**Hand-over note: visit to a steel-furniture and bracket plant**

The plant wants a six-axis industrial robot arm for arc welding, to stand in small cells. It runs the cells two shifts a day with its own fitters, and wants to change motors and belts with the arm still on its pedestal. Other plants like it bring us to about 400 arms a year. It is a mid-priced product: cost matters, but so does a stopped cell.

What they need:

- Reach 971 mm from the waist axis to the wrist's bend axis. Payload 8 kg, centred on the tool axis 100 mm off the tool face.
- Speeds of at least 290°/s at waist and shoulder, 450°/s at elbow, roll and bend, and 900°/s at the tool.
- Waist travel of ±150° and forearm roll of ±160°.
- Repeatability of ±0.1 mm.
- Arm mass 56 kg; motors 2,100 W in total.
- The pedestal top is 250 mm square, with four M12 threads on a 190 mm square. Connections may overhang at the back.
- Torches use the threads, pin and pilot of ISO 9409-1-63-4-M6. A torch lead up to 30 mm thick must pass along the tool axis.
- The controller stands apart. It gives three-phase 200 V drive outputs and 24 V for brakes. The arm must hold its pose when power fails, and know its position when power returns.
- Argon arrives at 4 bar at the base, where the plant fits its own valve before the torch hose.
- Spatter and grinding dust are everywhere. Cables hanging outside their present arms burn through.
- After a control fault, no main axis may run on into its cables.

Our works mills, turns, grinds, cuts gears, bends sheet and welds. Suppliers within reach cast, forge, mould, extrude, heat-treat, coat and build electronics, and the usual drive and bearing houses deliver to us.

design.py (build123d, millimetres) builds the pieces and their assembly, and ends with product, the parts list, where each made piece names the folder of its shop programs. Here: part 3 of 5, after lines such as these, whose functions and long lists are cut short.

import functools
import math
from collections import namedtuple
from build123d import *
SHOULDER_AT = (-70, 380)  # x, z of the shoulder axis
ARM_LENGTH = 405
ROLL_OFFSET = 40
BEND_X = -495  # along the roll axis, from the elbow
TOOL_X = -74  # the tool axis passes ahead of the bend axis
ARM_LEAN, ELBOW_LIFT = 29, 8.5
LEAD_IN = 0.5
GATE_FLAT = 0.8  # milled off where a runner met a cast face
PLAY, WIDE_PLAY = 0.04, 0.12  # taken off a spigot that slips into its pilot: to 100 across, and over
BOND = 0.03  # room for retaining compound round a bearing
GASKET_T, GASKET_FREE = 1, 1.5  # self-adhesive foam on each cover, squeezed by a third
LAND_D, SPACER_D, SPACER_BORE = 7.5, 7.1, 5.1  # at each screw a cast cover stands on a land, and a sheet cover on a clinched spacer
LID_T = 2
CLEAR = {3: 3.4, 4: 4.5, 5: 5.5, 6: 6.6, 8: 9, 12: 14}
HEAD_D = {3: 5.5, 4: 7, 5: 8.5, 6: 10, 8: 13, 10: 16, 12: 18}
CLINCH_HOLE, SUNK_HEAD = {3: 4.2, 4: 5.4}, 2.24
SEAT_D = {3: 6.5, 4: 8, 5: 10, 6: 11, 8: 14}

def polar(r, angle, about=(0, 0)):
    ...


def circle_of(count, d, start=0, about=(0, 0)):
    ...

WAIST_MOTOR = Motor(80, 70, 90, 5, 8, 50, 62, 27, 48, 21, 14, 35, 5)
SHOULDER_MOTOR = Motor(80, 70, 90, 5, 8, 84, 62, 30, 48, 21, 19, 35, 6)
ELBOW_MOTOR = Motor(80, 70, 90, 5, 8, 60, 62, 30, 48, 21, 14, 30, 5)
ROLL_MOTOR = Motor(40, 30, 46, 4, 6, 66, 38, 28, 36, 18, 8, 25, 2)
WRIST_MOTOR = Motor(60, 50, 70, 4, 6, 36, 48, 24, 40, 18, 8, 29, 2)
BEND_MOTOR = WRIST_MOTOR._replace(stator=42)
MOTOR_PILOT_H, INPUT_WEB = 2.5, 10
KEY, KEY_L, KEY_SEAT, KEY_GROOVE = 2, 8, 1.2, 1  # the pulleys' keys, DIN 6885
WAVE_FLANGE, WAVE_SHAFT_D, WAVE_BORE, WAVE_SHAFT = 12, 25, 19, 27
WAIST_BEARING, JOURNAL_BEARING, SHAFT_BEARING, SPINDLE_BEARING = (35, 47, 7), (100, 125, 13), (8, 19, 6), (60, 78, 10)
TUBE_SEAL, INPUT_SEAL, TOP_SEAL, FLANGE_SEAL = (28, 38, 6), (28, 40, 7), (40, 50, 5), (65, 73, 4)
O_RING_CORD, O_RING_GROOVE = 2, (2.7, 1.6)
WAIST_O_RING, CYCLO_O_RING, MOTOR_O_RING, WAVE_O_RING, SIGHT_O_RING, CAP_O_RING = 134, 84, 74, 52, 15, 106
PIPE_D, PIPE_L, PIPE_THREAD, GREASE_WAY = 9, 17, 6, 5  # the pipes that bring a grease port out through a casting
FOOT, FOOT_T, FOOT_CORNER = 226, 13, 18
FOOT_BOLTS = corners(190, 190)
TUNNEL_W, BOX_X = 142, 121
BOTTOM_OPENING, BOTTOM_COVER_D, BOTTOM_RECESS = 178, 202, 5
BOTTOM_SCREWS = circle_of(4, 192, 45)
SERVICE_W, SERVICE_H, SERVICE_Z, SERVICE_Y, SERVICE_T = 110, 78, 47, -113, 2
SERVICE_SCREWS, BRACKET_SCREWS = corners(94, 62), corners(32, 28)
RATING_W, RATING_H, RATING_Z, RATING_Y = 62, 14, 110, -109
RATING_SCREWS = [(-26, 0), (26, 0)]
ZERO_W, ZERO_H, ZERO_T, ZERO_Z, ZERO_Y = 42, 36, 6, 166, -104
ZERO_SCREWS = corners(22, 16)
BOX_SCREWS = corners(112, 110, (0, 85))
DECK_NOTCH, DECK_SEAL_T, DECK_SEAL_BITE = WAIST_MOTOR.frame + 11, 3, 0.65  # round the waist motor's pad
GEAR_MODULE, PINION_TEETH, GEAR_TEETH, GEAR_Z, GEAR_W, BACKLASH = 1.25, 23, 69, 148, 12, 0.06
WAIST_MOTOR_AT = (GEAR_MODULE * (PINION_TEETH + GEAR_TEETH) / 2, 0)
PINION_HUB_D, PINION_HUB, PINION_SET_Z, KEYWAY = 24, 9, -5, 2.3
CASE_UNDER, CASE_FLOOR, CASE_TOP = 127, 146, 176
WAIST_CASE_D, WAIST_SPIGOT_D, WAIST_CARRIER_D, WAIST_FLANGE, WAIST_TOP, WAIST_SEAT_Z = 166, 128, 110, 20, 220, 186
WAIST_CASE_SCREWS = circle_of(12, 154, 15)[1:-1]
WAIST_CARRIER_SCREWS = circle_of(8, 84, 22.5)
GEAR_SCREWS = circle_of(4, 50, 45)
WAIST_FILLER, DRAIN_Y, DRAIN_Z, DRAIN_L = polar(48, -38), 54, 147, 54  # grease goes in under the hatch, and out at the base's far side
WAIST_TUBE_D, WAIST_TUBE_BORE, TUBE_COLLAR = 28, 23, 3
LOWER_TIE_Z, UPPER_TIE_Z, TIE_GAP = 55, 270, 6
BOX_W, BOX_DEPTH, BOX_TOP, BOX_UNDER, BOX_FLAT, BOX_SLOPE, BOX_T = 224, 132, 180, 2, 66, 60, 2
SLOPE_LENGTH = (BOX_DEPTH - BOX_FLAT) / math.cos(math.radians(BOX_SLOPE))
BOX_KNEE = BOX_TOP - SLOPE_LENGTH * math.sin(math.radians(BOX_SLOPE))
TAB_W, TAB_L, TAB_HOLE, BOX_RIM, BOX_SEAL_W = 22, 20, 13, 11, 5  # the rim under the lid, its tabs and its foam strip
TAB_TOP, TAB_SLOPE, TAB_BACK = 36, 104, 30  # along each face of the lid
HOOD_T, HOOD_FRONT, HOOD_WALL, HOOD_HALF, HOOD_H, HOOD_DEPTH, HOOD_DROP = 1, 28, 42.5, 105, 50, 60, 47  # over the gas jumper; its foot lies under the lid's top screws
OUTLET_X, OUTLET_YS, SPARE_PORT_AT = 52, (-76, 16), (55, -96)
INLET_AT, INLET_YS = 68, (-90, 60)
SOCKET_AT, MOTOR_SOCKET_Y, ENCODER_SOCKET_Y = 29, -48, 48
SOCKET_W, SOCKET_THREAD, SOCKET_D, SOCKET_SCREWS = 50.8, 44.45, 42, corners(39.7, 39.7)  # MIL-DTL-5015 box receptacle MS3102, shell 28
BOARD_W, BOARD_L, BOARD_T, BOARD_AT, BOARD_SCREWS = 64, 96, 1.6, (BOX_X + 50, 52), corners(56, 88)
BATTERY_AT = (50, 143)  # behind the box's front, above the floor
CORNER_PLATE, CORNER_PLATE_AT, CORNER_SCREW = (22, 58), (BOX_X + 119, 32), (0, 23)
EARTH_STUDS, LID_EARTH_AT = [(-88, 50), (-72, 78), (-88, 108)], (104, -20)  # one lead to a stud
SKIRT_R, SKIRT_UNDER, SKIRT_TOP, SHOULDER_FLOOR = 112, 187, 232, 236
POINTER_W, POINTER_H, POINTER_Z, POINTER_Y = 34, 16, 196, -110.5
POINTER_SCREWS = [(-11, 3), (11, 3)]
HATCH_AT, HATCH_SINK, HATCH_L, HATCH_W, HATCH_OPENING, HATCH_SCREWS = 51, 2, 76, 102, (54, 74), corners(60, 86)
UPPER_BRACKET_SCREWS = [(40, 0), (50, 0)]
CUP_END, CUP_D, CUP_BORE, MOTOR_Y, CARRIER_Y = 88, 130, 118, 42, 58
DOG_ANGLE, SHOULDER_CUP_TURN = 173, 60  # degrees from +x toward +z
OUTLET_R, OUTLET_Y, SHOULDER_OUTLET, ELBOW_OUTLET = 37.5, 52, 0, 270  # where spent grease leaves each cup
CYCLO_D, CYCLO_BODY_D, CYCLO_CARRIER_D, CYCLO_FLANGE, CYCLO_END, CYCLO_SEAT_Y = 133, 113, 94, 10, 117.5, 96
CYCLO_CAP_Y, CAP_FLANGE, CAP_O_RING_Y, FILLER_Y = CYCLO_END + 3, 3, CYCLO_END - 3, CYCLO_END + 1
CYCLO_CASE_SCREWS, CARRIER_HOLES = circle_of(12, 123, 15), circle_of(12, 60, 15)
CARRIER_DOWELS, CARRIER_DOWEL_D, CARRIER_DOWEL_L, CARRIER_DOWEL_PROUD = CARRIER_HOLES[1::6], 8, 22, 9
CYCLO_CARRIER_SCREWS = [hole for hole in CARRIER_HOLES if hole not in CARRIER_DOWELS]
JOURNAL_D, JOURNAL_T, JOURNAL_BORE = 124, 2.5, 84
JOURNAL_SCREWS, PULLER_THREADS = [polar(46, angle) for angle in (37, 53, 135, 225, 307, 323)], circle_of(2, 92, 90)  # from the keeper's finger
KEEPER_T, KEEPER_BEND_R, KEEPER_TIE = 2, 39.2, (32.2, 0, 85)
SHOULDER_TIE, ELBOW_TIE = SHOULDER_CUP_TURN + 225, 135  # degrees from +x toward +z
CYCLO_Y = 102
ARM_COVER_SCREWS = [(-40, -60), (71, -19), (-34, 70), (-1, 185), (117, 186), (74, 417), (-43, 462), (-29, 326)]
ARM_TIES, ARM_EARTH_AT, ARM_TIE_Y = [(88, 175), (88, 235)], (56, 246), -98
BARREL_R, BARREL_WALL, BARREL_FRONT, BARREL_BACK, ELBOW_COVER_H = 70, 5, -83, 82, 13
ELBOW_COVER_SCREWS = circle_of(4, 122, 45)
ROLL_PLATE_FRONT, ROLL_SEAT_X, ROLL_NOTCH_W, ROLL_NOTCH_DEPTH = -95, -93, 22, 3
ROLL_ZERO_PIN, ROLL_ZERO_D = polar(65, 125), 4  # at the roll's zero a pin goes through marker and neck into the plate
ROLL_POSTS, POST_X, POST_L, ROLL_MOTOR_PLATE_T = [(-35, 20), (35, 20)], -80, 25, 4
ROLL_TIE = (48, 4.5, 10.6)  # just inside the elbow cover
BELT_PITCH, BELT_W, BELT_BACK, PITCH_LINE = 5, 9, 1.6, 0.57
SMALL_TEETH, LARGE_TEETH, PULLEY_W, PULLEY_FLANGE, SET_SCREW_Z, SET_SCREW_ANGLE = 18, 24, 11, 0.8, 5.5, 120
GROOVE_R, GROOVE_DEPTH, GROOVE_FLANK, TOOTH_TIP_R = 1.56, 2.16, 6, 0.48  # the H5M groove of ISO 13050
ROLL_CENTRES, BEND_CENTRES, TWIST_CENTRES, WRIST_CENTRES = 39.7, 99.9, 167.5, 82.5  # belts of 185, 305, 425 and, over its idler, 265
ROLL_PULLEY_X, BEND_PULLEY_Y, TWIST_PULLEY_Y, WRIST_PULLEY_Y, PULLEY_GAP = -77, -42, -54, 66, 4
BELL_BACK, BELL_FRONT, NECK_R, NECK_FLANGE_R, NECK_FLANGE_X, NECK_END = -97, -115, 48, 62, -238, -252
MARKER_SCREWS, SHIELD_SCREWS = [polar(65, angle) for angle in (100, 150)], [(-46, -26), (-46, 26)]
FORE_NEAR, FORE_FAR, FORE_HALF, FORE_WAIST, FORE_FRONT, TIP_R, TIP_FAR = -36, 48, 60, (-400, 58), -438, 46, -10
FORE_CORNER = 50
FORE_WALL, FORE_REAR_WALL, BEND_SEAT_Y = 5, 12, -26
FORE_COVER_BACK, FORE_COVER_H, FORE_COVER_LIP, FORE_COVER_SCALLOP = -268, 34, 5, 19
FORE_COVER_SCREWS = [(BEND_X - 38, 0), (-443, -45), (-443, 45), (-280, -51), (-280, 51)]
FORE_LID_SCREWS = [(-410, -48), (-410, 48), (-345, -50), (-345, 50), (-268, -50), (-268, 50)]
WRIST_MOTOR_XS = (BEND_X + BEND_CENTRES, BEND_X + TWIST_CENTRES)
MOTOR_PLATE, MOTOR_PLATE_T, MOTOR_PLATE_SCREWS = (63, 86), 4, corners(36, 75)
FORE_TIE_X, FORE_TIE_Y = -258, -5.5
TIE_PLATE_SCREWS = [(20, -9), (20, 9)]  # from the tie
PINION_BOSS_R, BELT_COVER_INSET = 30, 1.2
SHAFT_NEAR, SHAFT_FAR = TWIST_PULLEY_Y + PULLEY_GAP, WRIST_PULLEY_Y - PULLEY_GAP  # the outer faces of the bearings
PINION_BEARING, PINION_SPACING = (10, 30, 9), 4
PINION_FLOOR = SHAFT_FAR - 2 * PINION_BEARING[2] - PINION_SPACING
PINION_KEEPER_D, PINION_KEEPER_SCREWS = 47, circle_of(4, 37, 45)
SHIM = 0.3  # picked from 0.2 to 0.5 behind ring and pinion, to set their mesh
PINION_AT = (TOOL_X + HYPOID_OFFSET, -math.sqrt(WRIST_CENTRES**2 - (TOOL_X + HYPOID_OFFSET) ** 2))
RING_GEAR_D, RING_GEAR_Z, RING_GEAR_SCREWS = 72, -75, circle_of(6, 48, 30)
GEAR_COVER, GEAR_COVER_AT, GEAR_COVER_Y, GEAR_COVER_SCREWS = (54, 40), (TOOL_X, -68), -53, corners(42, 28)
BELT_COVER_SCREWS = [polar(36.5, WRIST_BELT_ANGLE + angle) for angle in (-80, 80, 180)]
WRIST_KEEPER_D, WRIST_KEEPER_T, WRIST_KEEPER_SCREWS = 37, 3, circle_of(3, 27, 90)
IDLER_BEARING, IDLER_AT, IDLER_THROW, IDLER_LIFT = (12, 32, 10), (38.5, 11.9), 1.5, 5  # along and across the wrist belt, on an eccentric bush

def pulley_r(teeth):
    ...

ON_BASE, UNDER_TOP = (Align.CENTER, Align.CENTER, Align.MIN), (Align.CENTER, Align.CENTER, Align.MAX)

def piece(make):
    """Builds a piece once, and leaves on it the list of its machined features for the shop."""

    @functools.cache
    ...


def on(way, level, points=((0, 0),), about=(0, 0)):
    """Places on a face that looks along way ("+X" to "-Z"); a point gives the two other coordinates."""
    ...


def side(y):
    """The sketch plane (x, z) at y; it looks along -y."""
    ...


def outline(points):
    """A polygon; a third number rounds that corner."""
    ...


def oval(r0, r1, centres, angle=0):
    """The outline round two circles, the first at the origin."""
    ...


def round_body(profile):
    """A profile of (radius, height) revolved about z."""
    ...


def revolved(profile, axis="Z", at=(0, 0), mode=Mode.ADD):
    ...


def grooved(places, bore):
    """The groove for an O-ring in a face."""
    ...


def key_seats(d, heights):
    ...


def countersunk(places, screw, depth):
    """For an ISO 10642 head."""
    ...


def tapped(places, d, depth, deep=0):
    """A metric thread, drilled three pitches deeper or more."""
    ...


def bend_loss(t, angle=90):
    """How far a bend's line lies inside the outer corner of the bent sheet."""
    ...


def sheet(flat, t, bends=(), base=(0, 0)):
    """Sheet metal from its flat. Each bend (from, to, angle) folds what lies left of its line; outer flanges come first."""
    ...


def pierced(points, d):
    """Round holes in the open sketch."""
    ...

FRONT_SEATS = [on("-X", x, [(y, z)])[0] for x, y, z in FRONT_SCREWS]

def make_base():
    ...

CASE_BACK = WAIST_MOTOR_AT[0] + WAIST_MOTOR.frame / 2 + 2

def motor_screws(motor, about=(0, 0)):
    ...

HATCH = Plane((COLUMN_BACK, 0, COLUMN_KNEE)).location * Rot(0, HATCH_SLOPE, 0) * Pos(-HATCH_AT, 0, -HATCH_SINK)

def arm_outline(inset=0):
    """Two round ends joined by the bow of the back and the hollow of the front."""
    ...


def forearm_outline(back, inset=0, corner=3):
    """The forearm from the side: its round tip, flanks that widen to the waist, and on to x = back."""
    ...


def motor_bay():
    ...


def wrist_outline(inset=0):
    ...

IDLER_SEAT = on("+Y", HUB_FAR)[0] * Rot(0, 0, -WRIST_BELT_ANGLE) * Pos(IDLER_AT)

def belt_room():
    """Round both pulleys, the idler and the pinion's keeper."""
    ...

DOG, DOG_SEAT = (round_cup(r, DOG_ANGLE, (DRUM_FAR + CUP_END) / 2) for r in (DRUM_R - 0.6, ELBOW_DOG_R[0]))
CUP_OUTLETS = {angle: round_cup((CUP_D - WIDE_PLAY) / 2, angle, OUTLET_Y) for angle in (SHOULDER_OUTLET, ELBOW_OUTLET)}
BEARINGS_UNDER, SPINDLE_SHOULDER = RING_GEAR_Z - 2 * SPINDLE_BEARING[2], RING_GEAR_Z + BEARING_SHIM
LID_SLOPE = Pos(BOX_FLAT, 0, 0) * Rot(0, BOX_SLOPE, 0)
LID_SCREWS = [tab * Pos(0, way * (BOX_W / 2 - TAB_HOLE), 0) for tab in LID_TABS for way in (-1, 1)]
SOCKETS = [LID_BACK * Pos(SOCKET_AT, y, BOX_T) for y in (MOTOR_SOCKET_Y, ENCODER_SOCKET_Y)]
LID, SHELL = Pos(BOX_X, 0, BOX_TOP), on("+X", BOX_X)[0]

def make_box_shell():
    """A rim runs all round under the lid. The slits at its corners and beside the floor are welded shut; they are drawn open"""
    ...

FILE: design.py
@piece
def make_box_lid():
    t, half = BOX_T, BOX_W / 2
    gain = lambda angle: t * math.tan(math.radians(angle / 2)) - bend_loss(t, angle)
    brow = BOX_FLAT + gain(BOX_SLOPE)
    slope = brow + gain(BOX_SLOPE)
    knee = slope + SLOPE_LENGTH + gain(90 - BOX_SLOPE)
    back = knee + gain(90 - BOX_SLOPE)
    with BuildSketch() as flat:
        RectangleRounded(back + BOX_KNEE - BOX_UNDER, BOX_W, 4, align=(Align.MIN, Align.CENTER))
        pierced([(x, way * (half - TAB_HOLE)) for x in (TAB_TOP, slope + TAB_SLOPE, back + TAB_BACK) for way in (-1, 1)], SPACER_D)
        pierced([(OUTLET_X, y) for y in OUTLET_YS] + [(slope + INLET_AT, y) for y in INLET_YS], 12.5)
        pierced([SPARE_PORT_AT], 8)
        pierced([(slope + LID_EARTH_AT[0], LID_EARTH_AT[1])], 4)
        for y in (MOTOR_SOCKET_Y, ENCODER_SOCKET_Y):
            pierced([(back + SOCKET_AT, y)], SOCKET_D)
            pierced([(back + SOCKET_AT + u, y + v) for u, v in SOCKET_SCREWS], CLINCH_HOLE[3])
    with BuildPart() as lid:
        sheet(flat, t, [((knee, half), (knee, -half), BOX_SLOPE - 90), ((brow, half), (brow, -half), -BOX_SLOPE)], (20, 0))
    return lid.part


@piece
def make_jumper_hood():
    """Foot, front wall and roof, with a flange down at the back and at each end. It keeps spatter off the gas jumper, or the valve in its place."""
    t, half, loss = HOOD_T, HOOD_HALF, bend_loss(HOOD_T)
    foot = HOOD_WALL - loss
    brow = foot + HOOD_H - 2 * loss
    back = brow + HOOD_DEPTH - 2 * loss
    tip, flank = back + HOOD_DROP - loss, half + 2 * t + 0.5 - loss
    low, high = brow + 2 * t, back - 2 * t
    with BuildSketch() as flat:
        with Locations(((HOOD_FRONT + tip) / 2, 0)):
            RectangleRounded(tip - HOOD_FRONT, 2 * half, 3)
        with Locations(((low + high) / 2, 0)):
            RectangleRounded(high - low, 2 * (flank + HOOD_DROP - loss), 3)
        pierced([(TAB_TOP, way * (BOX_W / 2 - TAB_HOLE)) for way in (-1, 1)], CLEAR[4])
    bends = [((back, half), (back, -half), -90), ((low, flank), (high, flank), -90), ((high, -flank), (low, -flank), -90),
             ((brow, half), (brow, -half), -90), ((foot, half), (foot, -half), 90)]
    with BuildPart() as hood:
        sheet(flat, t, bends, (34, 0))
    return hood.part


def plate(length, width, t, corner, screws=(), screw=4, notch=0, spacers=()):
    """A plate with holes for screws and for clinched spacers; notch 1 or -1 cuts an index mark into its upper or lower edge."""
    with BuildSketch() as flat:
        RectangleRounded(length, width, corner)
        if screws:
            pierced(screws, CLEAR[screw])
        if spacers:
            pierced(spacers, SPACER_D)
        if notch:
            with Locations((0, notch * width / 2)):
                Rectangle(4, 4, rotation=45, mode=Mode.SUBTRACT)
    with BuildPart() as blank:
        sheet(flat, t, base=(length / 4, 0))
    return blank.part


@piece
def make_service_plate():
    return plate(SERVICE_W, SERVICE_H, SERVICE_T, 3, BRACKET_SCREWS, 4, spacers=SERVICE_SCREWS)


@piece
def make_rating_plate():
    return plate(RATING_W, RATING_H, 1, 2, RATING_SCREWS, 3)


@piece
def make_corner_plate():
    return plate(*CORNER_PLATE, LID_T, 2, [CORNER_SCREW], 4)


@piece
def make_zero_block():
    return plate(ZERO_W, ZERO_H, ZERO_T, 4, ZERO_SCREWS, 4, notch=1)


@piece
def make_zero_pointer():
    return plate(POINTER_W, POINTER_H, LID_T, 3, POINTER_SCREWS, 3, notch=-1)


@piece
def make_shoulder_hatch():
    return plate(HATCH_L, HATCH_W, LID_T, 6, spacers=HATCH_SCREWS)


@piece
def make_gear_cover():
    return plate(*GEAR_COVER, LID_T, 6, GEAR_COVER_SCREWS, 3)


@piece
def make_bottom_cover():
    with BuildSketch() as flat:
        Circle(BOTTOM_COVER_D / 2)
        pierced(BOTTOM_SCREWS, CLEAR[4])
    with BuildPart() as cover:
        sheet(flat, LID_T)
    return cover.part


@piece
def make_lower_bracket():
    t, loss, rise, drop = LID_T, bend_loss(LID_T), 25.5, 24
    first = rise - loss
    second = first - SERVICE_Y + GASKET_T - TIE_GAP - 2 * loss
    with BuildSketch() as flat:
        RectangleRounded(48, 42, 3)
        RectangleRounded(12, second + drop - loss, 3, align=(Align.CENTER, Align.MIN))
        pierced(BRACKET_SCREWS, CLINCH_HOLE[4])
    with BuildPart() as bracket:
        sheet(flat, t, [((-6, second), (6, second), -90), ((-6, first), (6, first), -90)])
    return bracket.part


@piece
def make_upper_bracket():
    t, line = LID_T, TIE_GAP + bend_loss(LID_T)
    start, end = line + bend_loss(t) - (UPPER_TIE_Z + 8 - SHOULDER_FLOOR), UPPER_BRACKET_SCREWS[-1][0] + 6
    with BuildSketch() as flat:
        with Locations(((start + end) / 2, 0)):
            RectangleRounded(end - start, 12, 3)
        pierced(UPPER_BRACKET_SCREWS, CLEAR[4])
    with BuildPart() as bracket:
        sheet(flat, t, [((line, -6), (line, 6), 90)], (25, 0))
    return bracket.part


@piece
def make_bearing_keeper():
    with BuildSketch() as flat:
        Circle((JOURNAL_BEARING[0] + 5) / 2)
        Circle(JOURNAL_BORE / 2, mode=Mode.SUBTRACT)
        with Locations((34, 0)):
            RectangleRounded(25, 12, 3)  # the finger that the harness is tied to
        pierced(JOURNAL_SCREWS, CLEAR[4])
    with BuildPart() as keeper:
        sheet(flat, KEEPER_T, [((KEEPER_BEND_R, -6), (KEEPER_BEND_R, 6), -90)], (0, 47))
    return keeper.part


@piece
def make_tie_plate():
    with BuildSketch() as flat:
        with Locations((TIE_PLATE_SCREWS[0][0], 0)):
            RectangleRounded(11, 28, 3)
        with Locations((7, 0)):
            RectangleRounded(28, 10, 2)
        pierced(TIE_PLATE_SCREWS, CLEAR[4])
    with BuildPart() as tie:
        sheet(flat, LID_T)
    return tie.part


@piece
def make_roll_motor_plate():
    t, motor, near, far = ROLL_MOTOR_PLATE_T, (0, ROLL_CENTRES), ROLL_TIE[1] + 4.5, ROLL_TIE[1] + 14.5
    line = ROLL_TIE[2] - t / 2 + bend_loss(t)
    tip = line + bend_loss(t) - (ROLL_TIE[0] + 7 - POST_X - POST_L)
    half = [(42, 10, 3), (42, 30, 5), (21.5, 38, 3), (21.5, 61, 4)]
    finger = [(near - 4, 10, 2), (near - 4, 18), (near, 18), (near, tip, 2), (far, tip, 2), (far, 18), (far + 4, 18), (far + 4, 10)]  # the wrist harness is tied to its end
    with BuildSketch() as flat:
        add(outline(finger + half + [(-y, *rest) for y, *rest in half[::-1]]))
        pierced([motor], ROLL_MOTOR.pilot + 0.3)
        with Locations(*ROLL_POSTS):
            SlotCenterToCenter(3, CLEAR[4], rotation=90, mode=Mode.SUBTRACT)
    with BuildPart() as carrier:
        sheet(flat, t, [((far, line), (near, line), 90)], (-25, 20))
        tapped(on("-Z", 0, motor_screws(ROLL_MOTOR, motor)), 4, t + 1.5)
    return carrier.part


@piece
def make_wrist_motor_plate():
    with BuildSketch() as flat:
        RectangleRounded(*MOTOR_PLATE, 6)
        Circle((WRIST_MOTOR.pilot + 0.3) / 2, mode=Mode.SUBTRACT)
        with Locations(*MOTOR_PLATE_SCREWS):
            SlotCenterToCenter(3, CLEAR[4], mode=Mode.SUBTRACT)
    with BuildPart() as carrier:
        sheet(flat, MOTOR_PLATE_T, base=(0, 35))
        tapped(on("-Z", 0, motor_screws(WRIST_MOTOR)), 4, MOTOR_PLATE_T + 1.5)
    return carrier.part


@piece
def make_roll_marker():
    with BuildSketch() as flat:
        SlotArc(CenterArc((0, 0), 65, 88, 72, mode=Mode.PRIVATE), 11)
        pierced(MARKER_SCREWS, CLEAR[3])
        pierced([ROLL_ZERO_PIN], ROLL_ZERO_D + 0.8)
    with BuildPart() as marker:
        sheet(flat, 3, base=polar(65, 112))
    return marker.part


@piece
def make_neck_shield():
    with BuildSketch() as flat:
        Circle(NECK_FLANGE_R)
        split(bisect_by=Plane.YZ.offset(FORE_NEAR - 0.5), keep=Keep.BOTTOM)
        fillet(flat.vertices().filter_by_position(Axis.X, FORE_NEAR - 1, 0), 2)
        pierced(SHIELD_SCREWS, CLEAR[3])
    with BuildPart() as shield:
        sheet(flat, LID_T, base=(-50, 0))
    return shield.part


def forearm_lid_outline():
    with BuildSketch() as shape:
        add(forearm_outline(NECK_END + 1.5, 2))
        add(outline([(FORE_FRONT + 1, -64, FORE_CORNER - 2), (-200, -64), (-200, 64), (FORE_FRONT + 1, 64, FORE_CORNER - 2)]), mode=Mode.INTERSECT)
    return shape.face()


@piece
def make_forearm_lid():
    with BuildSketch() as flat:
        add(forearm_lid_outline())
        pierced(FORE_LID_SCREWS, SPACER_D)
    with BuildPart() as lid:
        sheet(flat, LID_T, base=(-350, 0))
    return lid.part


def keeper_ring(d, bore, screws):
    with BuildSketch() as flat:
        Circle(d / 2)
        pierced([(0, 0)], bore)
    with BuildPart() as keeper:
        sheet(flat, WRIST_KEEPER_T, base=(d / 2 - 3, 0))
        countersunk(on("+Z", WRIST_KEEPER_T, screws), 3, WRIST_KEEPER_T)
    return keeper.part


@piece
def make_wrist_keeper():
    return keeper_ring(WRIST_KEEPER_D, SHAFT_BEARING[1] - 3, WRIST_KEEPER_SCREWS)


@piece
def make_pinion_keeper():
    return keeper_ring(PINION_KEEPER_D, PINION_BEARING[1] - 5, PINION_KEEPER_SCREWS)


@piece
def make_ring_shim():
    with BuildSketch() as flat:
        Circle(FLANGE_SEAL[0] / 2)
        pierced([(0, 0)], TOP_SEAL[0] + 1)
        pierced(RING_GEAR_SCREWS, CLEAR[4])
    with BuildPart() as shim:
        sheet(flat, SHIM, base=(30, 0))
    return shim.part

def gasket(outer, inner, screws):
    with BuildSketch() as opening:
        add(inner)
        pierced(screws, 13)
        nooks = [v for v in opening.vertices() if any(abs(math.dist(tuple(v)[:2], screw) - 6.5) < 0.001 for screw in screws)]
        if nooks:
            fillet(nooks, 1)
    with BuildSketch() as flat:
        add(outer)
        add(opening.sketch, mode=Mode.SUBTRACT)
        pierced(screws, LAND_D + 0.5)
    with BuildPart() as seal:
        sheet(flat, GASKET_FREE, base=(screws[0][0] + 5, screws[0][1]))
    return seal.part


@piece
def make_arm_gasket():
    return gasket(arm_outline(2.5), arm_outline(8), ARM_COVER_SCREWS)


@piece
def make_forearm_gasket():
    return gasket(forearm_outline(FORE_COVER_BACK, 0.2, 10), forearm_outline(FORE_COVER_BACK, 6.5, 20), FORE_COVER_SCREWS)


@piece
def make_elbow_gasket():
    return gasket(Circle(BARREL_R - 0.3), Circle(BARREL_R - 13), ELBOW_COVER_SCREWS)


@piece
def make_lid_gasket():
    return gasket(forearm_lid_outline(), motor_bay(), FORE_LID_SCREWS)


@piece
def make_hatch_gasket():
    return gasket(RectangleRounded(HATCH_L, HATCH_W, 6), RectangleRounded(*HATCH_OPENING, 10), HATCH_SCREWS)


@piece
def make_service_gasket():
    return gasket(RectangleRounded(SERVICE_W, SERVICE_H, 3), RectangleRounded(SERVICE_W - 32, SERVICE_H - 18, 10), SERVICE_SCREWS)


@piece
def make_belt_gasket():
    return gasket(wrist_outline(BELT_COVER_INSET), belt_room(), BELT_COVER_SCREWS)


@piece
def make_deck_seal():
    """Wedged and glued between the deck's notch and the gear case, it keeps the dust that passes the skirt out of the base."""
    x, outer, inner = WAIST_MOTOR_AT[0], DECK_NOTCH / 2 + DECK_SEAL_BITE, CASE_BACK - WAIST_MOTOR_AT[0] - DECK_SEAL_BITE
    with BuildSketch() as flat:
        add(outline([(x, -outer), (x + outer, -outer, 10.5), (x + outer, outer, 10.5), (x, outer)]))
        add(outline([(x, -inner), (x + inner - GATE_FLAT, -inner, 9), (x + inner - GATE_FLAT, inner, 9), (x, inner)]), mode=Mode.SUBTRACT)
        Circle(WAIST_CASE_D / 2 - 0.3, mode=Mode.SUBTRACT)
    with BuildPart() as seal:
        sheet(flat, DECK_SEAL_T, base=(x + outer - 2, 0))
    return seal.part


@piece
def make_encoder_board():
    with BuildPart() as board:
        with BuildSketch():
            Rectangle(BOARD_W, BOARD_L)
            pierced(BOARD_SCREWS, 3.2)
        extrude(amount=BOARD_T)
    return board.part


# ================================================================ bought parts
def bolt_holes(places, d, depth):
    with Locations(*places):
        Cylinder(d / 2, depth, align=UNDER_TOP, mode=Mode.SUBTRACT)


def hexagon(across, z, height, mode=Mode.ADD):
    with BuildSketch(Plane.XY.offset(z)) as sketch:
        RegularPolygon(across / 2, 6, major_radius=False)
    extrude(sketch.sketch, height, mode=mode)


def socket_screw(d, length, head, key):
    with BuildPart() as screw:
        revolved([(0, -length), (0.4 * d, -length), (d / 2, 0.1 * d - length), (d / 2, 0), *head])
        hexagon(key, head[-1][1], -0.45 * d, Mode.SUBTRACT)
    return screw.part


@functools.cache
def cap_screw(d, length):
    r = HEAD_D[d] / 2
    return socket_screw(d, length, [(r, 0), (r, 0.9 * d), (0.9 * r, d), (0, d)], {3: 2.5, 4: 3, 5: 4, 6: 5, 8: 6, 10: 8, 12: 10}[d])


@functools.cache
def button_screw(d, length):
    r, high = {3: 5.7, 4: 7.6, 5: 9.5, 6: 10.5}[d] / 2, 0.55 * d
    return socket_screw(d, length, [(r, 0), (r, 0.15 * high), (0.9 * r, 0.4 * high), (0.46 * r, high), (0, high)], {3: 2, 4: 2.5, 5: 3, 6: 4}[d])


@functools.cache
def sunk_screw(d, length):
    r = SUNK_HEAD * d / 2
    with BuildPart() as screw:
        revolved([(0, -length), (0.4 * d, -length), (d / 2, 0.1 * d - length), (d / 2, d / 2 - r), (r, 0), (0, 0)])
        hexagon(2, 0, -0.4 * d, Mode.SUBTRACT)
    return screw.part


@functools.cache
def set_screw(d, length):
    return socket_screw(d, length, [(0, 0)], d / 2)


@functools.cache
def ring(bore, outside, width):
    return round_body([(bore / 2, 0), (outside / 2, 0), (outside / 2, width), (bore / 2, width)])


def raceway(r, width, groove):
    return [(r, 0.3 * width), (r - groove, width / 2), (r, 0.7 * width)] if groove else []


def inner_ring(bore, outside, width, groove=0):
    land = (bore + 0.32 * (outside - bore)) / 2
    return round_body([(bore / 2, 0), (land, 0), *raceway(land, width, groove), (land, width), (bore / 2, width)])


def outer_ring(bore, outside, width, play=0, groove=0):
    """With its balls and shields, which lie a little below the faces."""
    balls, race = (bore + 0.32 * (outside - bore)) / 2 + 0.02, (outside - 0.32 * (outside - bore)) / 2
    return round_body([(balls, 0.3), (race, 0.3), (race, 0), ((outside - play) / 2, 0), ((outside - play) / 2, width), (race, width), (race, width - 0.3), (balls, width - 0.3),
                       *raceway(balls, width, groove)[::-1]])


def lip_seal(bore, outside, width):
    r, rim = bore / 2, outside / 2
    return round_body([(r + 1, 0), (rim, 0), (rim, width), (rim - 1, width), (rim - 1, 1.2), (r + 2, 1.2), (r + 1.4, width - 0.6), (r, width - 0.6), (r, width - 1.6)])


def o_ring(bore, cord):
    with BuildPart() as seal:
        Torus((bore + cord) / 2, cord / 2)
    return seal.part


def dowel(d, length):
    return round_body([(0, 0), (d / 2 - 0.5, 0), (d / 2, 0.5), (d / 2, length - 0.5), (d / 2 - 0.5, length), (0, length)])


def standoff(d, length, stud):
    with BuildPart() as post:
        hexagon(HEAD_D[d], 0, length)
        Cylinder(d / 2, stud, align=UNDER_TOP)
        bolt_holes(on("+Z", length), d, 2 * d)
    return post.part


def thin_nut(d):
    with BuildPart() as nut:
        hexagon(HEAD_D[d], 0, d / 2)
        Hole(d / 2)
    return nut.part


def lock_nut(d):
    with BuildPart() as nut:
        hexagon(HEAD_D[d], 0, 0.8 * d)
        Cylinder(0.45 * HEAD_D[d], d + 1, align=ON_BASE)
        Hole(d / 2)
    return nut.part


def clinch_nut(d):
    shank, (body, high) = CLINCH_HOLE[d] / 2, {3: (6.3, 1.5), 4: (7.9, 2)}[d]
    return round_body([(d / 2, -0.9), (shank, -0.9), (shank, 0), (body / 2, 0), (body / 2, high), (d / 2, high)])


def clinch_stud(d, length):
    return round_body([(0, 0), (d / 2, 0), (d / 2, length - 0.5), (d / 2 - 0.5, length), (0, length)])


def parallel_key():
    """It lies along y, on the floor of its seat."""
    with BuildPart() as key:
        with BuildSketch():
            SlotOverall(KEY_L, KEY, rotation=90)
        extrude(amount=KEY)
    return key.part


@functools.cache
def grease_pipe(length):
    r, thread, way = PIPE_D / 2, PIPE_THREAD / 2, 1.5
    with BuildPart() as pipe:
        revolved([(way, -6), (thread, -6), (thread, 0), (r, 0), (r, length), (thread, length), (thread, length - 8), (way, length - 8)])
        hexagon(4, length - 8, -4, Mode.SUBTRACT)
    return pipe.part


@functools.cache
def filler_plug():
    return socket_screw(10, 8, [(7, 0), (7, 3), (0, 3)], 5)


# A motor's flange lies at z = 0, its shaft points to +z.
def magnets(m):
    return 0.26 * m.frame, -m.flange - 4, 10 - m.stator


def socket_mouths(m):
    """The power socket on the brake and the signal socket on the encoder; both look along +x."""
    return [(10, m.brake_d / 2 + 4, -m.stator - m.brake / 2), (10, m.encoder_d / 2 + 3, -m.stator - m.brake - m.encoder / 2)]


def socket_block(mouth, wide, high, deep):
    with Locations(mouth):
        with Locations((-7, -2, 0)):
            Box(14, high + 8, wide + 3)
        Box(deep, high + 0.2, wide + 0.2, align=(Align.MAX, Align.CENTER, Align.CENTER), mode=Mode.SUBTRACT)


@functools.cache
def stator(m):
    r, top, bottom = magnets(m)
    with BuildPart() as case:
        with BuildSketch():
            Rectangle(m.frame, m.frame)
            Circle(m.circle / 2 + 1.1 * m.screw, mode=Mode.INTERSECT)
            pierced(motor_screws(m), CLEAR[m.screw])
        extrude(amount=-m.stator)
        with BuildSketch(Plane.XY.offset(-m.flange)):
            with PolarLocations(m.circle / 2 + 6, 4, 45):
                SlotCenterToCenter(12, HEAD_D[m.screw] + 1)
        extrude(amount=-m.stator, mode=Mode.SUBTRACT)
        Cylinder((m.pilot - PLAY / 2) / 2, MOTOR_PILOT_H, align=ON_BASE)
        Hole(m.shaft_d / 2 + 0.03)
        bolt_holes(on("+Z", top + 1), 2 * r + 1, top - bottom + 2)
    return case.part


@functools.cache
def rotor(m):
    r, top, bottom = magnets(m)
    shaft, tail = m.shaft_d / 2, -m.stator - m.brake - m.encoder / 2
    with BuildPart() as moving:
        revolved([(0, tail), (shaft, tail), (shaft, bottom), (r, bottom), (r, top), (shaft, top), (shaft, m.shaft - LEAD_IN), (shaft - LEAD_IN, m.shaft), (0, m.shaft)])
        with Locations((shaft + 0.4 * min(m.key, 5) - m.key / 2, 0, 9)):
            Box(m.key, m.key, m.shaft - 11, align=ON_BASE)
        if m.key > KEY:
            bolt_holes(on("+Z", m.shaft), 5, 12)
    return moving.part


@functools.cache
def brake(m):
    with BuildPart() as case:
        with Locations((0, 0, -m.stator)):
            Cylinder(m.brake_d / 2, m.brake, align=UNDER_TOP)
        bolt_holes(on("+Z", -m.stator), m.shaft_d + 0.5, m.brake)
        socket_block(socket_mouths(m)[0], 9.9, 6.9, 6)
    return case.part


@functools.cache
def encoder(m):
    top, r = -m.stator - m.brake, m.encoder_d / 2
    with BuildPart() as case:
        revolved([(0, top - m.encoder), (r, top - m.encoder, 3), (r, top), (0, top)])
        bolt_holes(on("+Z", top), m.shaft_d + 0.5, m.encoder / 2 + 1)
        socket_block(socket_mouths(m)[1], 10, 4.2, 3)
    return case.part


def carrier_line(d, low, high, gap=0):
    """A cycloidal carrier's outside, which swells between its two main bearings."""
    r = (d - PLAY) / 2 + gap
    return [(r, low), (r, low + 16 - gap), (r + 4, low + 16 - gap), (r + 4, high - 14 + gap), (r, high - 14 + gap), (r, high)]


WAIST_UNDER, TUBE_O_RING_Z = CASE_TOP - 5, WAIST_TOP - 5


def waist_reducer_case():
    r, flange = (WAIST_SPIGOT_D - PLAY) / 2, WAIST_CASE_D / 2
    with BuildPart() as case:
        revolved([(0, WAIST_UNDER), (r, WAIST_UNDER), (r, CASE_TOP), (flange, CASE_TOP), (flange, CASE_TOP + WAIST_FLANGE), (r + 4, CASE_TOP + WAIST_FLANGE), (r + 4, WAIST_TOP - 7), (0, WAIST_TOP - 7)])
        revolved([(0, WAIST_UNDER), *carrier_line(WAIST_CARRIER_D, WAIST_UNDER, WAIST_TOP, 0.04), (0, WAIST_TOP)], mode=Mode.SUBTRACT)
        bolt_holes(on("-Z", CASE_TOP, WAIST_CASE_SCREWS), 6, WAIST_FLANGE)
        grooved(on("-Z", CASE_TOP), WAIST_O_RING)
    return case.part


def waist_reducer_carrier():
    with BuildPart() as carrier:
        bore = WAIST_TUBE_D / 2 + 0.25
        revolved([(20.05, WAIST_UNDER), *carrier_line(WAIST_CARRIER_D, WAIST_UNDER, WAIST_TOP), (bore, WAIST_TOP), (bore, WAIST_TOP - 10), (20.05, WAIST_TOP - 10)])
        with Locations(*on("-Z", WAIST_UNDER, WAIST_CARRIER_SCREWS)):
            CounterBoreHole(CLEAR[8] / 2, SEAT_D[8] / 2, WAIST_SEAT_Z - WAIST_UNDER)
        bolt_holes(on("+Z", TUBE_O_RING_Z + O_RING_GROOVE[0] / 2), WAIST_TUBE_D + 2 * O_RING_GROOVE[1], O_RING_GROOVE[0])
        bolt_holes(on("+Z", WAIST_TOP, [WAIST_FILLER]), PIPE_THREAD, 8)
        bolt_holes(on("+Z", WAIST_TOP, [WAIST_FILLER]), GREASE_WAY, WAIST_TOP - WAIST_UNDER)
    return carrier.part


def waist_reducer_input():
    low, hub, r = CASE_FLOOR - WAIST_BEARING[2], GEAR_Z + GEAR_W, WAIST_BEARING[0] / 2
    with BuildPart() as sleeve:
        revolved([(15, low), (r, low), (r, hub), (30, hub), (30, hub + 8), (20, hub + 8), (20, WAIST_TOP - 10.5), (15, WAIST_TOP - 10.5)])
        bolt_holes(on("-Z", hub, GEAR_SCREWS), 4, 8)
    return sleeve.part


@functools.cache
def cyclo_case():
    r, low, top = (CYCLO_BODY_D - PLAY) / 2, CARRIER_Y + 7, CYCLO_Y + CYCLO_FLANGE
    with BuildPart() as case:
        revolved([(0, low), (r - 1, low), (r, low + 1), (r, CYCLO_Y), (CYCLO_D / 2, CYCLO_Y), (CYCLO_D / 2, top), (r - 2, top), (r - 2, CYCLO_END), (0, CYCLO_END)])
        revolved([(0, CARRIER_Y), *carrier_line(CYCLO_CARRIER_D, CARRIER_Y, CYCLO_END, 0.04), (0, CYCLO_END)], mode=Mode.SUBTRACT)
        bolt_holes(on("+Z", top, CYCLO_CASE_SCREWS), CLEAR[5], CYCLO_FLANGE)
        with Locations((0, 0, CAP_O_RING_Y - O_RING_GROOVE[0] / 2)):
            add(ring(CAP_O_RING, CYCLO_BODY_D, O_RING_GROOVE[0]), mode=Mode.SUBTRACT)
    return case.part


@functools.cache
def cyclo_carrier():
    with BuildPart() as carrier:
        bore = INPUT_SEAL[0] / 2 + 0.5
        revolved([(bore, CARRIER_Y), *carrier_line(CYCLO_CARRIER_D, CARRIER_Y, CYCLO_END), (bore, CYCLO_END)])
        with Locations(*on("+Z", CYCLO_END, CYCLO_CARRIER_SCREWS)):
            CounterBoreHole(CLEAR[8] / 2, SEAT_D[8] / 2, CYCLO_END - CYCLO_SEAT_Y)
        bolt_holes(on("-Z", CARRIER_Y, CARRIER_DOWELS), CARRIER_DOWEL_D + PLAY, CARRIER_DOWEL_PROUD + 2)
        grooved(on("-Z", CARRIER_Y), CYCLO_O_RING)
        bolt_holes(on("+Z", CYCLO_END, circle_of(4, 2 * OUTLET_R)), GREASE_WAY, CYCLO_END - CARRIER_Y)  # the grease's way past cranks and discs
    return carrier.part


@functools.cache
def cyclo_cap():
    """Shuts the grease in; the case's screws hold its flange."""
    r, top, under, boss = CYCLO_BODY_D / 2 - 1.95, CYCLO_CAP_Y, CYCLO_Y + CYCLO_FLANGE, FILLER_Y - 8
    with BuildPart() as cap:
        revolved([(5, FILLER_Y), (5, boss), (9.2, boss), (9.2, boss - 5), (12, boss - 5), (12, top - 2), (r, top - 2), (r, under + 0.8), (r + 0.4, under), (CYCLO_D / 2, under), (CYCLO_D / 2, under + CAP_FLANGE),
                  (r + 2, under + CAP_FLANGE), (r + 2, top), (7.5, top), (7.5, FILLER_Y)])
        bolt_holes(on("+Z", under + CAP_FLANGE, CYCLO_CASE_SCREWS), CLEAR[5], CAP_FLANGE)
    return cap.part


def cyclo_input(m):
    low, r, top = MOTOR_Y + 4, INPUT_SEAL[0] / 2, FILLER_Y - 9.5
    with BuildPart() as gear:
        revolved([(0, low), (r - 1, low), (r, low + 2), (r, low + 38), (8, low + 42), (8, top), (0, top)])
        bolt_holes(on("-Z", MOTOR_Y), m.shaft_d, m.shaft)
        with Locations((0, 0, top)):
            CounterBoreHole(CLEAR[5] / 2, SEAT_D[5] / 2, top - MOTOR_Y - m.shaft - INPUT_WEB)
        with Locations((0, 0, MOTOR_Y)):
            Box(m.shaft_d / 2 + KEYWAY, m.key, m.shaft, align=(Align.MIN, Align.CENTER, Align.MIN), mode=Mode.SUBTRACT)
    return gear.part


# A strain-wave unit sits on z = 0; its output points to +z, its hollow input shaft to -z.
def roller_line(w, gap=0):
    r = (w.output_d - PLAY) / 2 + gap
    return [(r, 4 - gap), (r, 6), (r + 2, 8), (r, 10)]


def wave_case(w):
    r, bore = (w.case_d - PLAY) / 2, WAVE_SHAFT_D / 2 + 0.03
    with BuildPart() as case:
        line = roller_line(w, 0.04)
        revolved([(bore, 0), (r, 0), (r, WAVE_FLANGE), (line[0][0], WAVE_FLANGE), *line[::-1], (bore, line[0][1])])
        bolt_holes(on("-Z", 0, w.case_screws), CLEAR[3], WAVE_FLANGE)
        grooved(on("-Z", 0), WAVE_O_RING)
    return case.part


def wave_output(w):
    bore, line = WAVE_SHAFT_D / 2 + 0.03, roller_line(w)
    with BuildPart() as output:
        revolved([(19.5, 4), *line, (line[0][0], w.length), (10, w.length), (10, w.length - 2), (bore, w.length - 2), (bore, 15), (19.5, 15)])
        bolt_holes(on("+Z", w.length, w.output_screws), 4, 10)
    return output.part


def wave_generator(w):
    r, bore = WAVE_SHAFT_D / 2, (WAVE_BORE + BOND) / 2
    with BuildPart() as shaft:
        revolved([(bore, -WAVE_SHAFT), (r, -WAVE_SHAFT), (r, 6), (19, 6), (19, 14), (r, 14), (r, w.length - 2.5), (bore, w.length - 2.5)])
        with Locations((r - KEY_SEAT + KEY / 2, 0, SET_SCREW_Z - WAVE_SHAFT)):
            Box(KEY, KEY, KEY_L)
    return shaft.part


RING_GEAR_WEB = RING_GEAR_Z + 4.5


def hypoid_ring():
    bore, r, z, under = (TOP_SEAL[0] + PLAY / 2) / 2, RING_GEAR_D / 2, RING_GEAR_Z, SPINDLE_SHOULDER + SHIM
    with BuildPart() as gear:
        revolved([(bore + LEAD_IN, under), (r, under), (r, z + 6.5), (28, z + 7), (28, RING_GEAR_WEB), (bore, RING_GEAR_WEB), (bore, under + LEAD_IN)])
        bolt_holes(on("+Z", RING_GEAR_WEB, RING_GEAR_SCREWS), CLEAR[4], 4)
    return gear.part


PULLEY_END = WRIST_PULLEY_Y + PULLEY_W
PINION_THREAD = (PULLEY_END - 1, PULLEY_END + 6)  # it starts inside the pulley, so that the nut clamps pulley, spacers and bearings


def hypoid_pinion():
    r, tail, shoulder, step, end = PINION_BEARING[0] / 2, WRIST_MOTOR.shaft_d / 2, PINION_FLOOR - SHIM, WRIST_PULLEY_Y - 1, PINION_THREAD[1]
    with BuildPart() as pinion:
        revolved([(0, 22), (5, 22), (5.5, 32), (5.5, shoulder - 5), (7.5, shoulder - 3), (7.5, shoulder), (r, shoulder), (r, step - LEAD_IN), (r - LEAD_IN, step),
                  (tail, step), (tail, end - 0.4), (tail - 0.4, end), (0, end)])
        key_seats(2 * tail, [WRIST_PULLEY_Y + SET_SCREW_Z])
    return pinion.part


@functools.cache
def pulley(teeth, bore):
    """One flange: the two pulleys of a belt face opposite ways, and guide it between them."""
    r = pulley_r(teeth)
    centre, lean = r - GROOVE_DEPTH + GROOVE_R, math.radians(GROOVE_FLANK)
    apex = centre - GROOVE_R / math.sin(lean)
    mouth = (r + 1 - apex) * math.tan(lean)
    with BuildPart() as wheel:
        with BuildSketch() as rim:
            Circle(r)
            with PolarLocations(0, teeth):
                add(outline([(apex, 0, GROOVE_R), (r + 1, -mouth), (r + 1, mouth)]), mode=Mode.SUBTRACT)
            fillet([v for v in rim.vertices() if math.hypot(v.X, v.Y) > r - 0.001], TOOTH_TIP_R)
        extrude(amount=PULLEY_W)
        Cylinder(round(r + 2), PULLEY_FLANGE, align=ON_BASE)
        Hole(bore / 2)
        Box(bore / 2 + KEY_GROOVE, KEY, PULLEY_W, align=(Align.MIN, Align.CENTER, Align.MIN), mode=Mode.SUBTRACT)
        bolt_holes([set_screw_seat(r)], CLEAR[3], GROOVE_DEPTH + 0.1)
        bolt_holes([set_screw_seat(r)], 3, r - bore / 2 + 1)
    return wheel.part


def set_screw_seat(r):
    return Rot(0, 0, SET_SCREW_ANGLE) * on("+X", r, [(0, SET_SCREW_Z)])[0]


def belt(teeth, centres):
    """From a pulley of so many teeth at the origin to a small one along +x."""
    r0, r1 = pulley_r(teeth), pulley_r(SMALL_TEETH)
    with BuildPart() as loop:
        with BuildSketch():
            add(oval(r0 + BELT_BACK, r1 + BELT_BACK, centres))
            add(oval(r0, r1, centres), mode=Mode.SUBTRACT)
        extrude(amount=BELT_W / 2, both=True)
    return loop.part


def wrist_belt():
    """Between two small pulleys along +x, with the idler pressed into its back."""

    def loop(r, idler):
        ends = [(0, 0), (WRIST_CENTRES, 0)]
        first, last = (math.degrees(math.atan2(IDLER_AT[1], IDLER_AT[0] - end[0]) + way * math.acos((r + idler) / math.dist(IDLER_AT, end))) for end, way in zip(ends, (1, -1)))
        with BuildSketch() as shape:
            with BuildLine():
                arcs = [ThreePointArc(*(polar(radius, angle, centre) for angle in angles))
                        for centre, radius, angles in ((ends[0], r, (first, 180, 270)), (ends[1], r, (270, 0, last)), (IDLER_AT, idler, (last + 180, 270, first + 180)))]
                for arc, following in zip(arcs, arcs[1:] + arcs[:1]):
                    Line(arc @ 1, following @ 0)
            make_face()
        return shape.face()

    r, idler = pulley_r(SMALL_TEETH), IDLER_BEARING[1] / 2
    with BuildPart() as band:
        with BuildSketch():
            add(loop(r + BELT_BACK, idler))
            add(loop(r, idler + BELT_BACK), mode=Mode.SUBTRACT)
        extrude(amount=BELT_W / 2, both=True)
    return band.part


def box_seal():
    """The foam strip inside the lid."""
    t, edge, drop, under = GASKET_FREE, 2 * BOX_T, BOX_KNEE - BOX_TOP, BOX_UNDER + 2 * BOX_T - BOX_TOP
    brow, knee = (t * math.tan(math.radians(angle / 2)) for angle in (BOX_SLOPE, 90 - BOX_SLOPE))
    with BuildPart() as strip:
        extrude(side(0) * outline([(edge, 0), (BOX_FLAT, 0, BOX_T), (BOX_DEPTH, drop, BOX_T), (BOX_DEPTH, under), (BOX_DEPTH - t, under),
                                   (BOX_DEPTH - t, drop - knee, BOX_T - t), (BOX_FLAT - brow, -t, BOX_T - t), (edge, -t)]), BOX_W / 2 - edge, both=True)
        with Locations((edge + BOX_SEAL_W, 0, under + BOX_SEAL_W)):
            Box(BOX_DEPTH, BOX_W - 2 * (edge + BOX_SEAL_W), BOX_TOP, align=(Align.MIN, Align.CENTER, Align.MIN), mode=Mode.SUBTRACT)
    return strip.part


SOCKET_FLANGE, SOCKET_INSIDE = 3, 12


@functools.cache
def round_socket():
    with BuildPart() as socket:
        with BuildSketch():
            RectangleRounded(SOCKET_W, SOCKET_W, 5)
            pierced(SOCKET_SCREWS, CLEAR[3])
        extrude(amount=SOCKET_FLANGE)
        r = SOCKET_D / 2 - 0.4
        revolved([(0, -SOCKET_INSIDE), (r, -SOCKET_INSIDE), (r, 1), (SOCKET_THREAD / 2, 1), (SOCKET_THREAD / 2, 23.5), (19.3, 23.5), (19.3, 6), (0, 6)])
    return socket.part


FITTING_INSIDE, ELBOW_HEIGHT, ELBOW_REACH = 16, 13, 22
HOSE_D, HOSE_BORE, HOSE_GRIP = 6, 4, 12


def bulkhead():
    hexagon(17, 0, 4)
    Cylinder(6, FITTING_INSIDE, align=UNDER_TOP)
    bolt_holes(on("-Z", -FITTING_INSIDE), HOSE_D, HOSE_GRIP)


def hose(start, end):
    """From inside one push-in fitting to inside another."""
    with BuildLine() as path:
        first, last = (Line(*[(p * Pos(0, 0, z)).position for z in (HOSE_GRIP - FITTING_INSIDE, -FITTING_INSIDE - 2)]) for p in (start, end))
        Bezier(first @ 1, first @ 1 + first % 1 * 25, last @ 1 + last % 1 * 45, last @ 1)
    with BuildPart() as tube:
        with BuildSketch(Plane(first @ 0, z_dir=first % 0)):
            Circle(HOSE_D / 2)
            Circle(HOSE_BORE / 2, mode=Mode.SUBTRACT)
        sweep(path=path.wire())
    return tube.part


def gas_elbow():
    with BuildPart() as fitting:
        bulkhead()
        Cylinder(6, ELBOW_HEIGHT, align=ON_BASE)
        revolved([(0, -14), (7.5, -14, 4), (7.5, ELBOW_REACH), (0, ELBOW_REACH)], "X", (0, ELBOW_HEIGHT))
        revolved([(0, -3), (3, -3), (3, 10), (5, 10), (5, ELBOW_REACH), (0, ELBOW_REACH)], "X", (0, ELBOW_HEIGHT), Mode.SUBTRACT)
        bolt_holes(on("+Z", ELBOW_HEIGHT), 4, ELBOW_HEIGHT + FITTING_INSIDE)
    return fitting.part


def gas_coupling():
    with BuildPart() as fitting:
        bulkhead()
        revolved([(0, 4), (7, 4), (7, 12), (5.5, 12), (5.5, 14), (8, 14), (8, 16), (0, 16)])
        Hole(2)
    return fitting.part


def blanking_cap():
    return round_body([(0, -5), (3.5, -5), (4.4, -BOX_T - 0.1), (3.9, -BOX_T - 0.1), (3.9, 0), (7, 0), (7, 9, 3), (0, 9)])


CELL_D, CELL_L, CELL_AT, HOLDER_FLOOR = 14.3, 50.3, (15, 9), 1.5


def cell():
    return round_body([(0, 0), (CELL_D / 2, 0), (CELL_D / 2, CELL_L - 1.2), (2.5, CELL_L - 1.2), (2.5, CELL_L), (0, CELL_L)])


def cell_holder():
    with BuildPart() as holder:
        Box(16, 14, HOLDER_FLOOR, align=ON_BASE)
        with Locations((0, CELL_AT[0], 0)):
            Box(CELL_L + 6, 18, CELL_AT[1] + 2.5, align=ON_BASE)
        bolt_holes(on("+X", CELL_L / 2, [CELL_AT]), CELL_D, CELL_L)
        bolt_holes(on("-Z", 0), CLEAR[3], HOLDER_FLOOR)
    return holder.part


# ================================================================ places
SHOULDER = Pos(SHOULDER_AT[0], 0, SHOULDER_AT[1])
ARM = SHOULDER * Rot(0, ARM_LEAN, 0)
ARM_TOP = ARM * Pos(0, 0, ARM_LENGTH)
ELBOW = ARM_TOP * Rot(0, ELBOW_LIFT, 0)
ROLL = ELBOW * Pos(0, 0, ROLL_OFFSET)
WRIST = ROLL * Pos(BEND_X, 0, 0)
TOOL = WRIST * Pos(TOOL_X, 0, 0)


def at(way, level, point=(0, 0), turn=0):
    return on(way, level, [point])[0] * Rot(0, 0, turn)


def within(frames, places):
    return [frame * place for frame in frames for place in places]


CUPS, CHEEKS, COVERS = [SHOULDER * Rot(0, -SHOULDER_CUP_TURN, 0), ELBOW], [ARM, ARM_TOP], [ARM, ARM_TOP * Rot(180, 0, 0)]
CARRIERS = within(CUPS, on("+Y", 0))
JOURNALS = [SHOULDER * at("-Y", 0, turn=SHOULDER_TIE), ELBOW * at("-Y", 0, turn=ELBOW_TIE)]
RIM_BUFFER, ELBOW_DOG = CUPS[0] * at("+Y", 0) * DOG, CUPS[1] * at("+Y", 0) * DOG_SEAT
PIPES = [cup * at("+Y", 0) * CUP_OUTLETS[angle] for cup, angle in zip(CUPS, (SHOULDER_OUTLET, ELBOW_OUTLET))] + [at("+Z", WAIST_TOP, WAIST_FILLER)]
MOTORS = [
    at("+Z", CASE_UNDER, WAIST_MOTOR_AT),
    CUPS[0] * at("+Y", MOTOR_Y, turn=180),
    ELBOW * at("+Y", MOTOR_Y, turn=270),
    ROLL * at("-X", POST_X + POST_L + ROLL_MOTOR_PLATE_T, (0, ROLL_CENTRES), 90),
    *[ROLL * at("-Y", FORE_NEAR, (x, 0), 270) for x in WRIST_MOTOR_XS],
]
MOTOR_SIZES = [WAIST_MOTOR, SHOULDER_MOTOR, ELBOW_MOTOR, ROLL_MOTOR, BEND_MOTOR, WRIST_MOTOR]
MOTOR_SCREWS = [place * p for place, m in zip(MOTORS, MOTOR_SIZES) for p in on("-Z", -m.flange, motor_screws(m))]
ROLL_UNIT, BEND_UNIT = ROLL * at("-X", ROLL_SEAT_X), WRIST * at("+Y", BEND_SEAT_Y)
ROTORS = [*MOTORS[:3], MOTORS[3] * Rot(0, 0, -90), *[ROLL * at("-Y", FORE_NEAR, (x, 0), 90) for x in WRIST_MOTOR_XS]]
PINION = at("+Z", GEAR_Z - 0.5, WAIST_MOTOR_AT)
SMALL_PULLEYS = [
    ROLL * at("-X", ROLL_PULLEY_X + PULLEY_W, (0, ROLL_CENTRES)),
    ROLL * at("-Y", BEND_PULLEY_Y, (WRIST_MOTOR_XS[0], 0), 90),
    ROLL * at("-Y", TWIST_PULLEY_Y, (WRIST_MOTOR_XS[1], 0), 90),
    WRIST * at("+Y", TWIST_PULLEY_Y - PULLEY_W, turn=270),
    WRIST * at("+Y", WRIST_PULLEY_Y, turn=270),
    WRIST * at("-Y", PULLEY_END, PINION_AT, 90),
]
LARGE_PULLEYS = [ROLL * at("+X", ROLL_PULLEY_X), WRIST * at("+Y", BEND_PULLEY_Y - PULLEY_W, turn=270)]
SET_SCREWS = within(SMALL_PULLEYS, [set_screw_seat(WRIST_MOTOR.shaft_d / 2 + 3)]) + within(LARGE_PULLEYS, [set_screw_seat(WAVE_SHAFT_D / 2 + 3)])
PINION_SET_SCREW = PINION * at("+Y", WAIST_MOTOR.shaft_d / 2 + 4, (0, PINION_SET_Z))
KEYS = within(SMALL_PULLEYS[3:], [at("+X", SHAFT_BEARING[0] / 2 - KEY_SEAT, (0, SET_SCREW_Z))])
SHAFT_BEARINGS = [WRIST * at("+Y", SHAFT_NEAR), WRIST * at("-Y", SHAFT_FAR)]
PINION_BEARINGS = [WRIST * at("-Y", y, PINION_AT) for y in (PINION_FLOOR + PINION_BEARING[2], SHAFT_FAR)]
SPINDLE_BEARINGS = [TOOL * Pos(0, 0, BEARINGS_UNDER + k * SPINDLE_BEARING[2]) for k in (0, 1)]
TIE_PLATES = [ARM * at("-Y", ARM_TIE_Y, ARM_TIES[0], 90), ARM * at("-Y", ARM_TIE_Y, ARM_TIES[1], 270), ROLL * at("+Y", FORE_TIE_Y - LID_T, (FORE_TIE_X, 0), 180)]
WRIST_KEEPERS = [WRIST * at("+Y", SHAFT_FAR, shaft, 180) for shaft in ((0, 0), PINION_AT)]
KEEPER_SCREWS = [keeper * p for keeper, screws in zip(WRIST_KEEPERS, (WRIST_KEEPER_SCREWS, PINION_KEEPER_SCREWS)) for p in on("+Z", WRIST_KEEPER_T, screws)]
IDLER = WRIST * IDLER_SEAT
STUDS = [*on("+X", BOX_X, EARTH_STUDS), LID * LID_SLOPE * at("-Z", BOX_T, LID_EARTH_AT)]
ARM_EARTH = ARM * at("-Y", ARM_TIE_Y, ARM_EARTH_AT)
SPACERS = (within([ROLL], on("+Y", FORE_FAR, FORE_LID_SCREWS)) + within([HATCH], on("+Z", 0, HATCH_SCREWS)) + on("-Y", SERVICE_Y, SERVICE_SCREWS, (0, SERVICE_Z))
           + [LID * p * Pos(0, 0, -GASKET_T) for p in LID_SCREWS])
SERVICE, CORNER = at("-Y", SERVICE_Y - GASKET_T, (0, SERVICE_Z)), at("-Y", -BOX_W / 2, CORNER_PLATE_AT)
OUTLETS = [LID * at("+Z", BOX_T, (OUTLET_X, y), turn) for y, turn in zip(OUTLET_YS, (90, 270))]
INLETS = [LID * LID_SLOPE * Pos(INLET_AT, y, BOX_T) for y in INLET_YS]
HOLDER = at("+Y", BOX_T - BOX_W / 2, (BOX_X + BATTERY_AT[0], BATTERY_AT[1]))
BOARD_Z = BOX_UNDER + BOX_T + 8
O_RING_SEAT, GASKET_SEAT = Pos(0, 0, O_RING_GROOVE[1] / 2), Pos(0, 0, GASKET_T - GASKET_FREE)

if __name__ == "__main__":
    assembly = Compound(children=[
        Location() * make_base(),  # Base-1
        *[p * ring(13, 24, 2.5) for p in on("+Z", FOOT_T, FOOT_BOLTS)],  # Anchor washer
        *[p * cap_screw(12, FOOT_T + 2.5) for p in on("+Z", FOOT_T + 2.5, FOOT_BOLTS)],  # Anchor bolt

        at("-Z", BOTTOM_RECESS) * make_bottom_cover(),  # Bottom cover-1
        *[p * button_screw(4, 8) for p in on("-Z", BOTTOM_RECESS - LID_T, BOTTOM_SCREWS)],  # Bottom screw
        at("-Y", SERVICE_Y, (0, SERVICE_Z)) * GASKET_SEAT * make_service_gasket(),  # Service gasket-1
        SERVICE * make_service_plate(),  # Service plate-1
        SERVICE * Pos(0, 0, -LID_T) * make_lower_bracket(),  # Lower bracket-1
        *[SERVICE * p * clinch_nut(4) for p in on("-Z", -LID_T, BRACKET_SCREWS)],  # Bracket nut
        *[SERVICE * p * button_screw(4, 8) for p in on("+Z", SERVICE_T, BRACKET_SCREWS + SERVICE_SCREWS)],  # Service screw
        at("-Y", RATING_Y, (0, RATING_Z)) * make_rating_plate(),  # Rating plate-1
        *[p * button_screw(3, 6) for p in on("-Y", RATING_Y - 1, RATING_SCREWS, (0, RATING_Z))],  # Rating screw
        at("-Y", ZERO_Y, (0, ZERO_Z)) * make_zero_block(),  # Zero block-1
        *[p * cap_screw(4, 12) for p in on("-Y", ZERO_Y - ZERO_T, ZERO_SCREWS, (0, ZERO_Z))],  # Zero screw
        *[p * cap_screw(5, 8) for p in FRONT_SEATS],  # Front screw
        SHELL * make_box_shell(),  # Box shell-1
        *[p * cap_screw(5, 10) for p in on("+X", BOX_X + BOX_T, BOX_SCREWS)],  # Box screw
        CORNER * make_corner_plate(),  # Corner plate-1
        CORNER * at("+Z", LID_T, CORNER_SCREW) * cap_screw(4, 10),  # Corner screw-1
        CORNER * at("-Z", -BOX_T, CORNER_SCREW) * lock_nut(4),  # Corner nut-1
        *[LID * p * at("-Z", -GASKET_T - BOX_T) * clinch_nut(4) for p in LID_SCREWS],  # Lid nut
        *[p * clinch_stud(4, 10) for p in STUDS],  # Earth stud
        *[p * Pos(0, 0, BOX_T) * lock_nut(4) for p in STUDS],  # Earth nut
        *[p * ring(3, CLINCH_HOLE[3], BOARD_Z - BOX_UNDER) for p in on("+Z", BOX_UNDER, BOARD_SCREWS, BOARD_AT)],  # Board standoff
        at("+Z", BOARD_Z, BOARD_AT) * make_encoder_board(),  # Encoder board-1
        *[p * button_screw(3, 6) for p in on("+Z", BOARD_Z + BOARD_T, BOARD_SCREWS, BOARD_AT)],  # Board screw
        HOLDER * cell_holder(),  # Cell holder-1
        HOLDER * at("-Z", -BOX_T) * button_screw(3, 8),  # Holder screw-1
        HOLDER * Pos(0, 0, HOLDER_FLOOR) * lock_nut(3),  # Holder nut-1
        HOLDER * at("+X", -CELL_L / 2, CELL_AT) * cell(),  # Backup cell-1
        LID * make_box_lid(),  # Box lid-1
        LID * box_seal(),  # Box seal-1
        LID * Pos(0, 0, BOX_T) * make_jumper_hood(),  # Jumper hood-1
        *[LID * p * Pos(0, 0, BOX_T + (HOOD_T if k < 2 else 0)) * button_screw(4, 8) for k, p in enumerate(LID_SCREWS)],  # Lid screw
        LID * SOCKETS[0] * round_socket(),  # Motor socket-1
        LID * SOCKETS[1] * round_socket(),  # Encoder socket-1
        *[LID * p * clinch_nut(3) for p in within(SOCKETS, on("-Z", -BOX_T, SOCKET_SCREWS))],  # Socket nut
        *[LID * p * button_screw(3, 8) for p in within(SOCKETS, on("+Z", SOCKET_FLANGE, SOCKET_SCREWS))],  # Socket screw
        *[p * gas_elbow() for p in OUTLETS],  # Gas elbow
        OUTLETS[0] * at("+X", 10, (0, ELBOW_HEIGHT)) * ring(6.5, 10, OUTLET_YS[1] - OUTLET_YS[0] - 20),  # Jumper tube-1
        *[p * gas_coupling() for p in INLETS],  # Gas coupling
        *[p * at("-Z", -BOX_T) * thin_nut(12) for p in OUTLETS + INLETS],  # Fitting nut
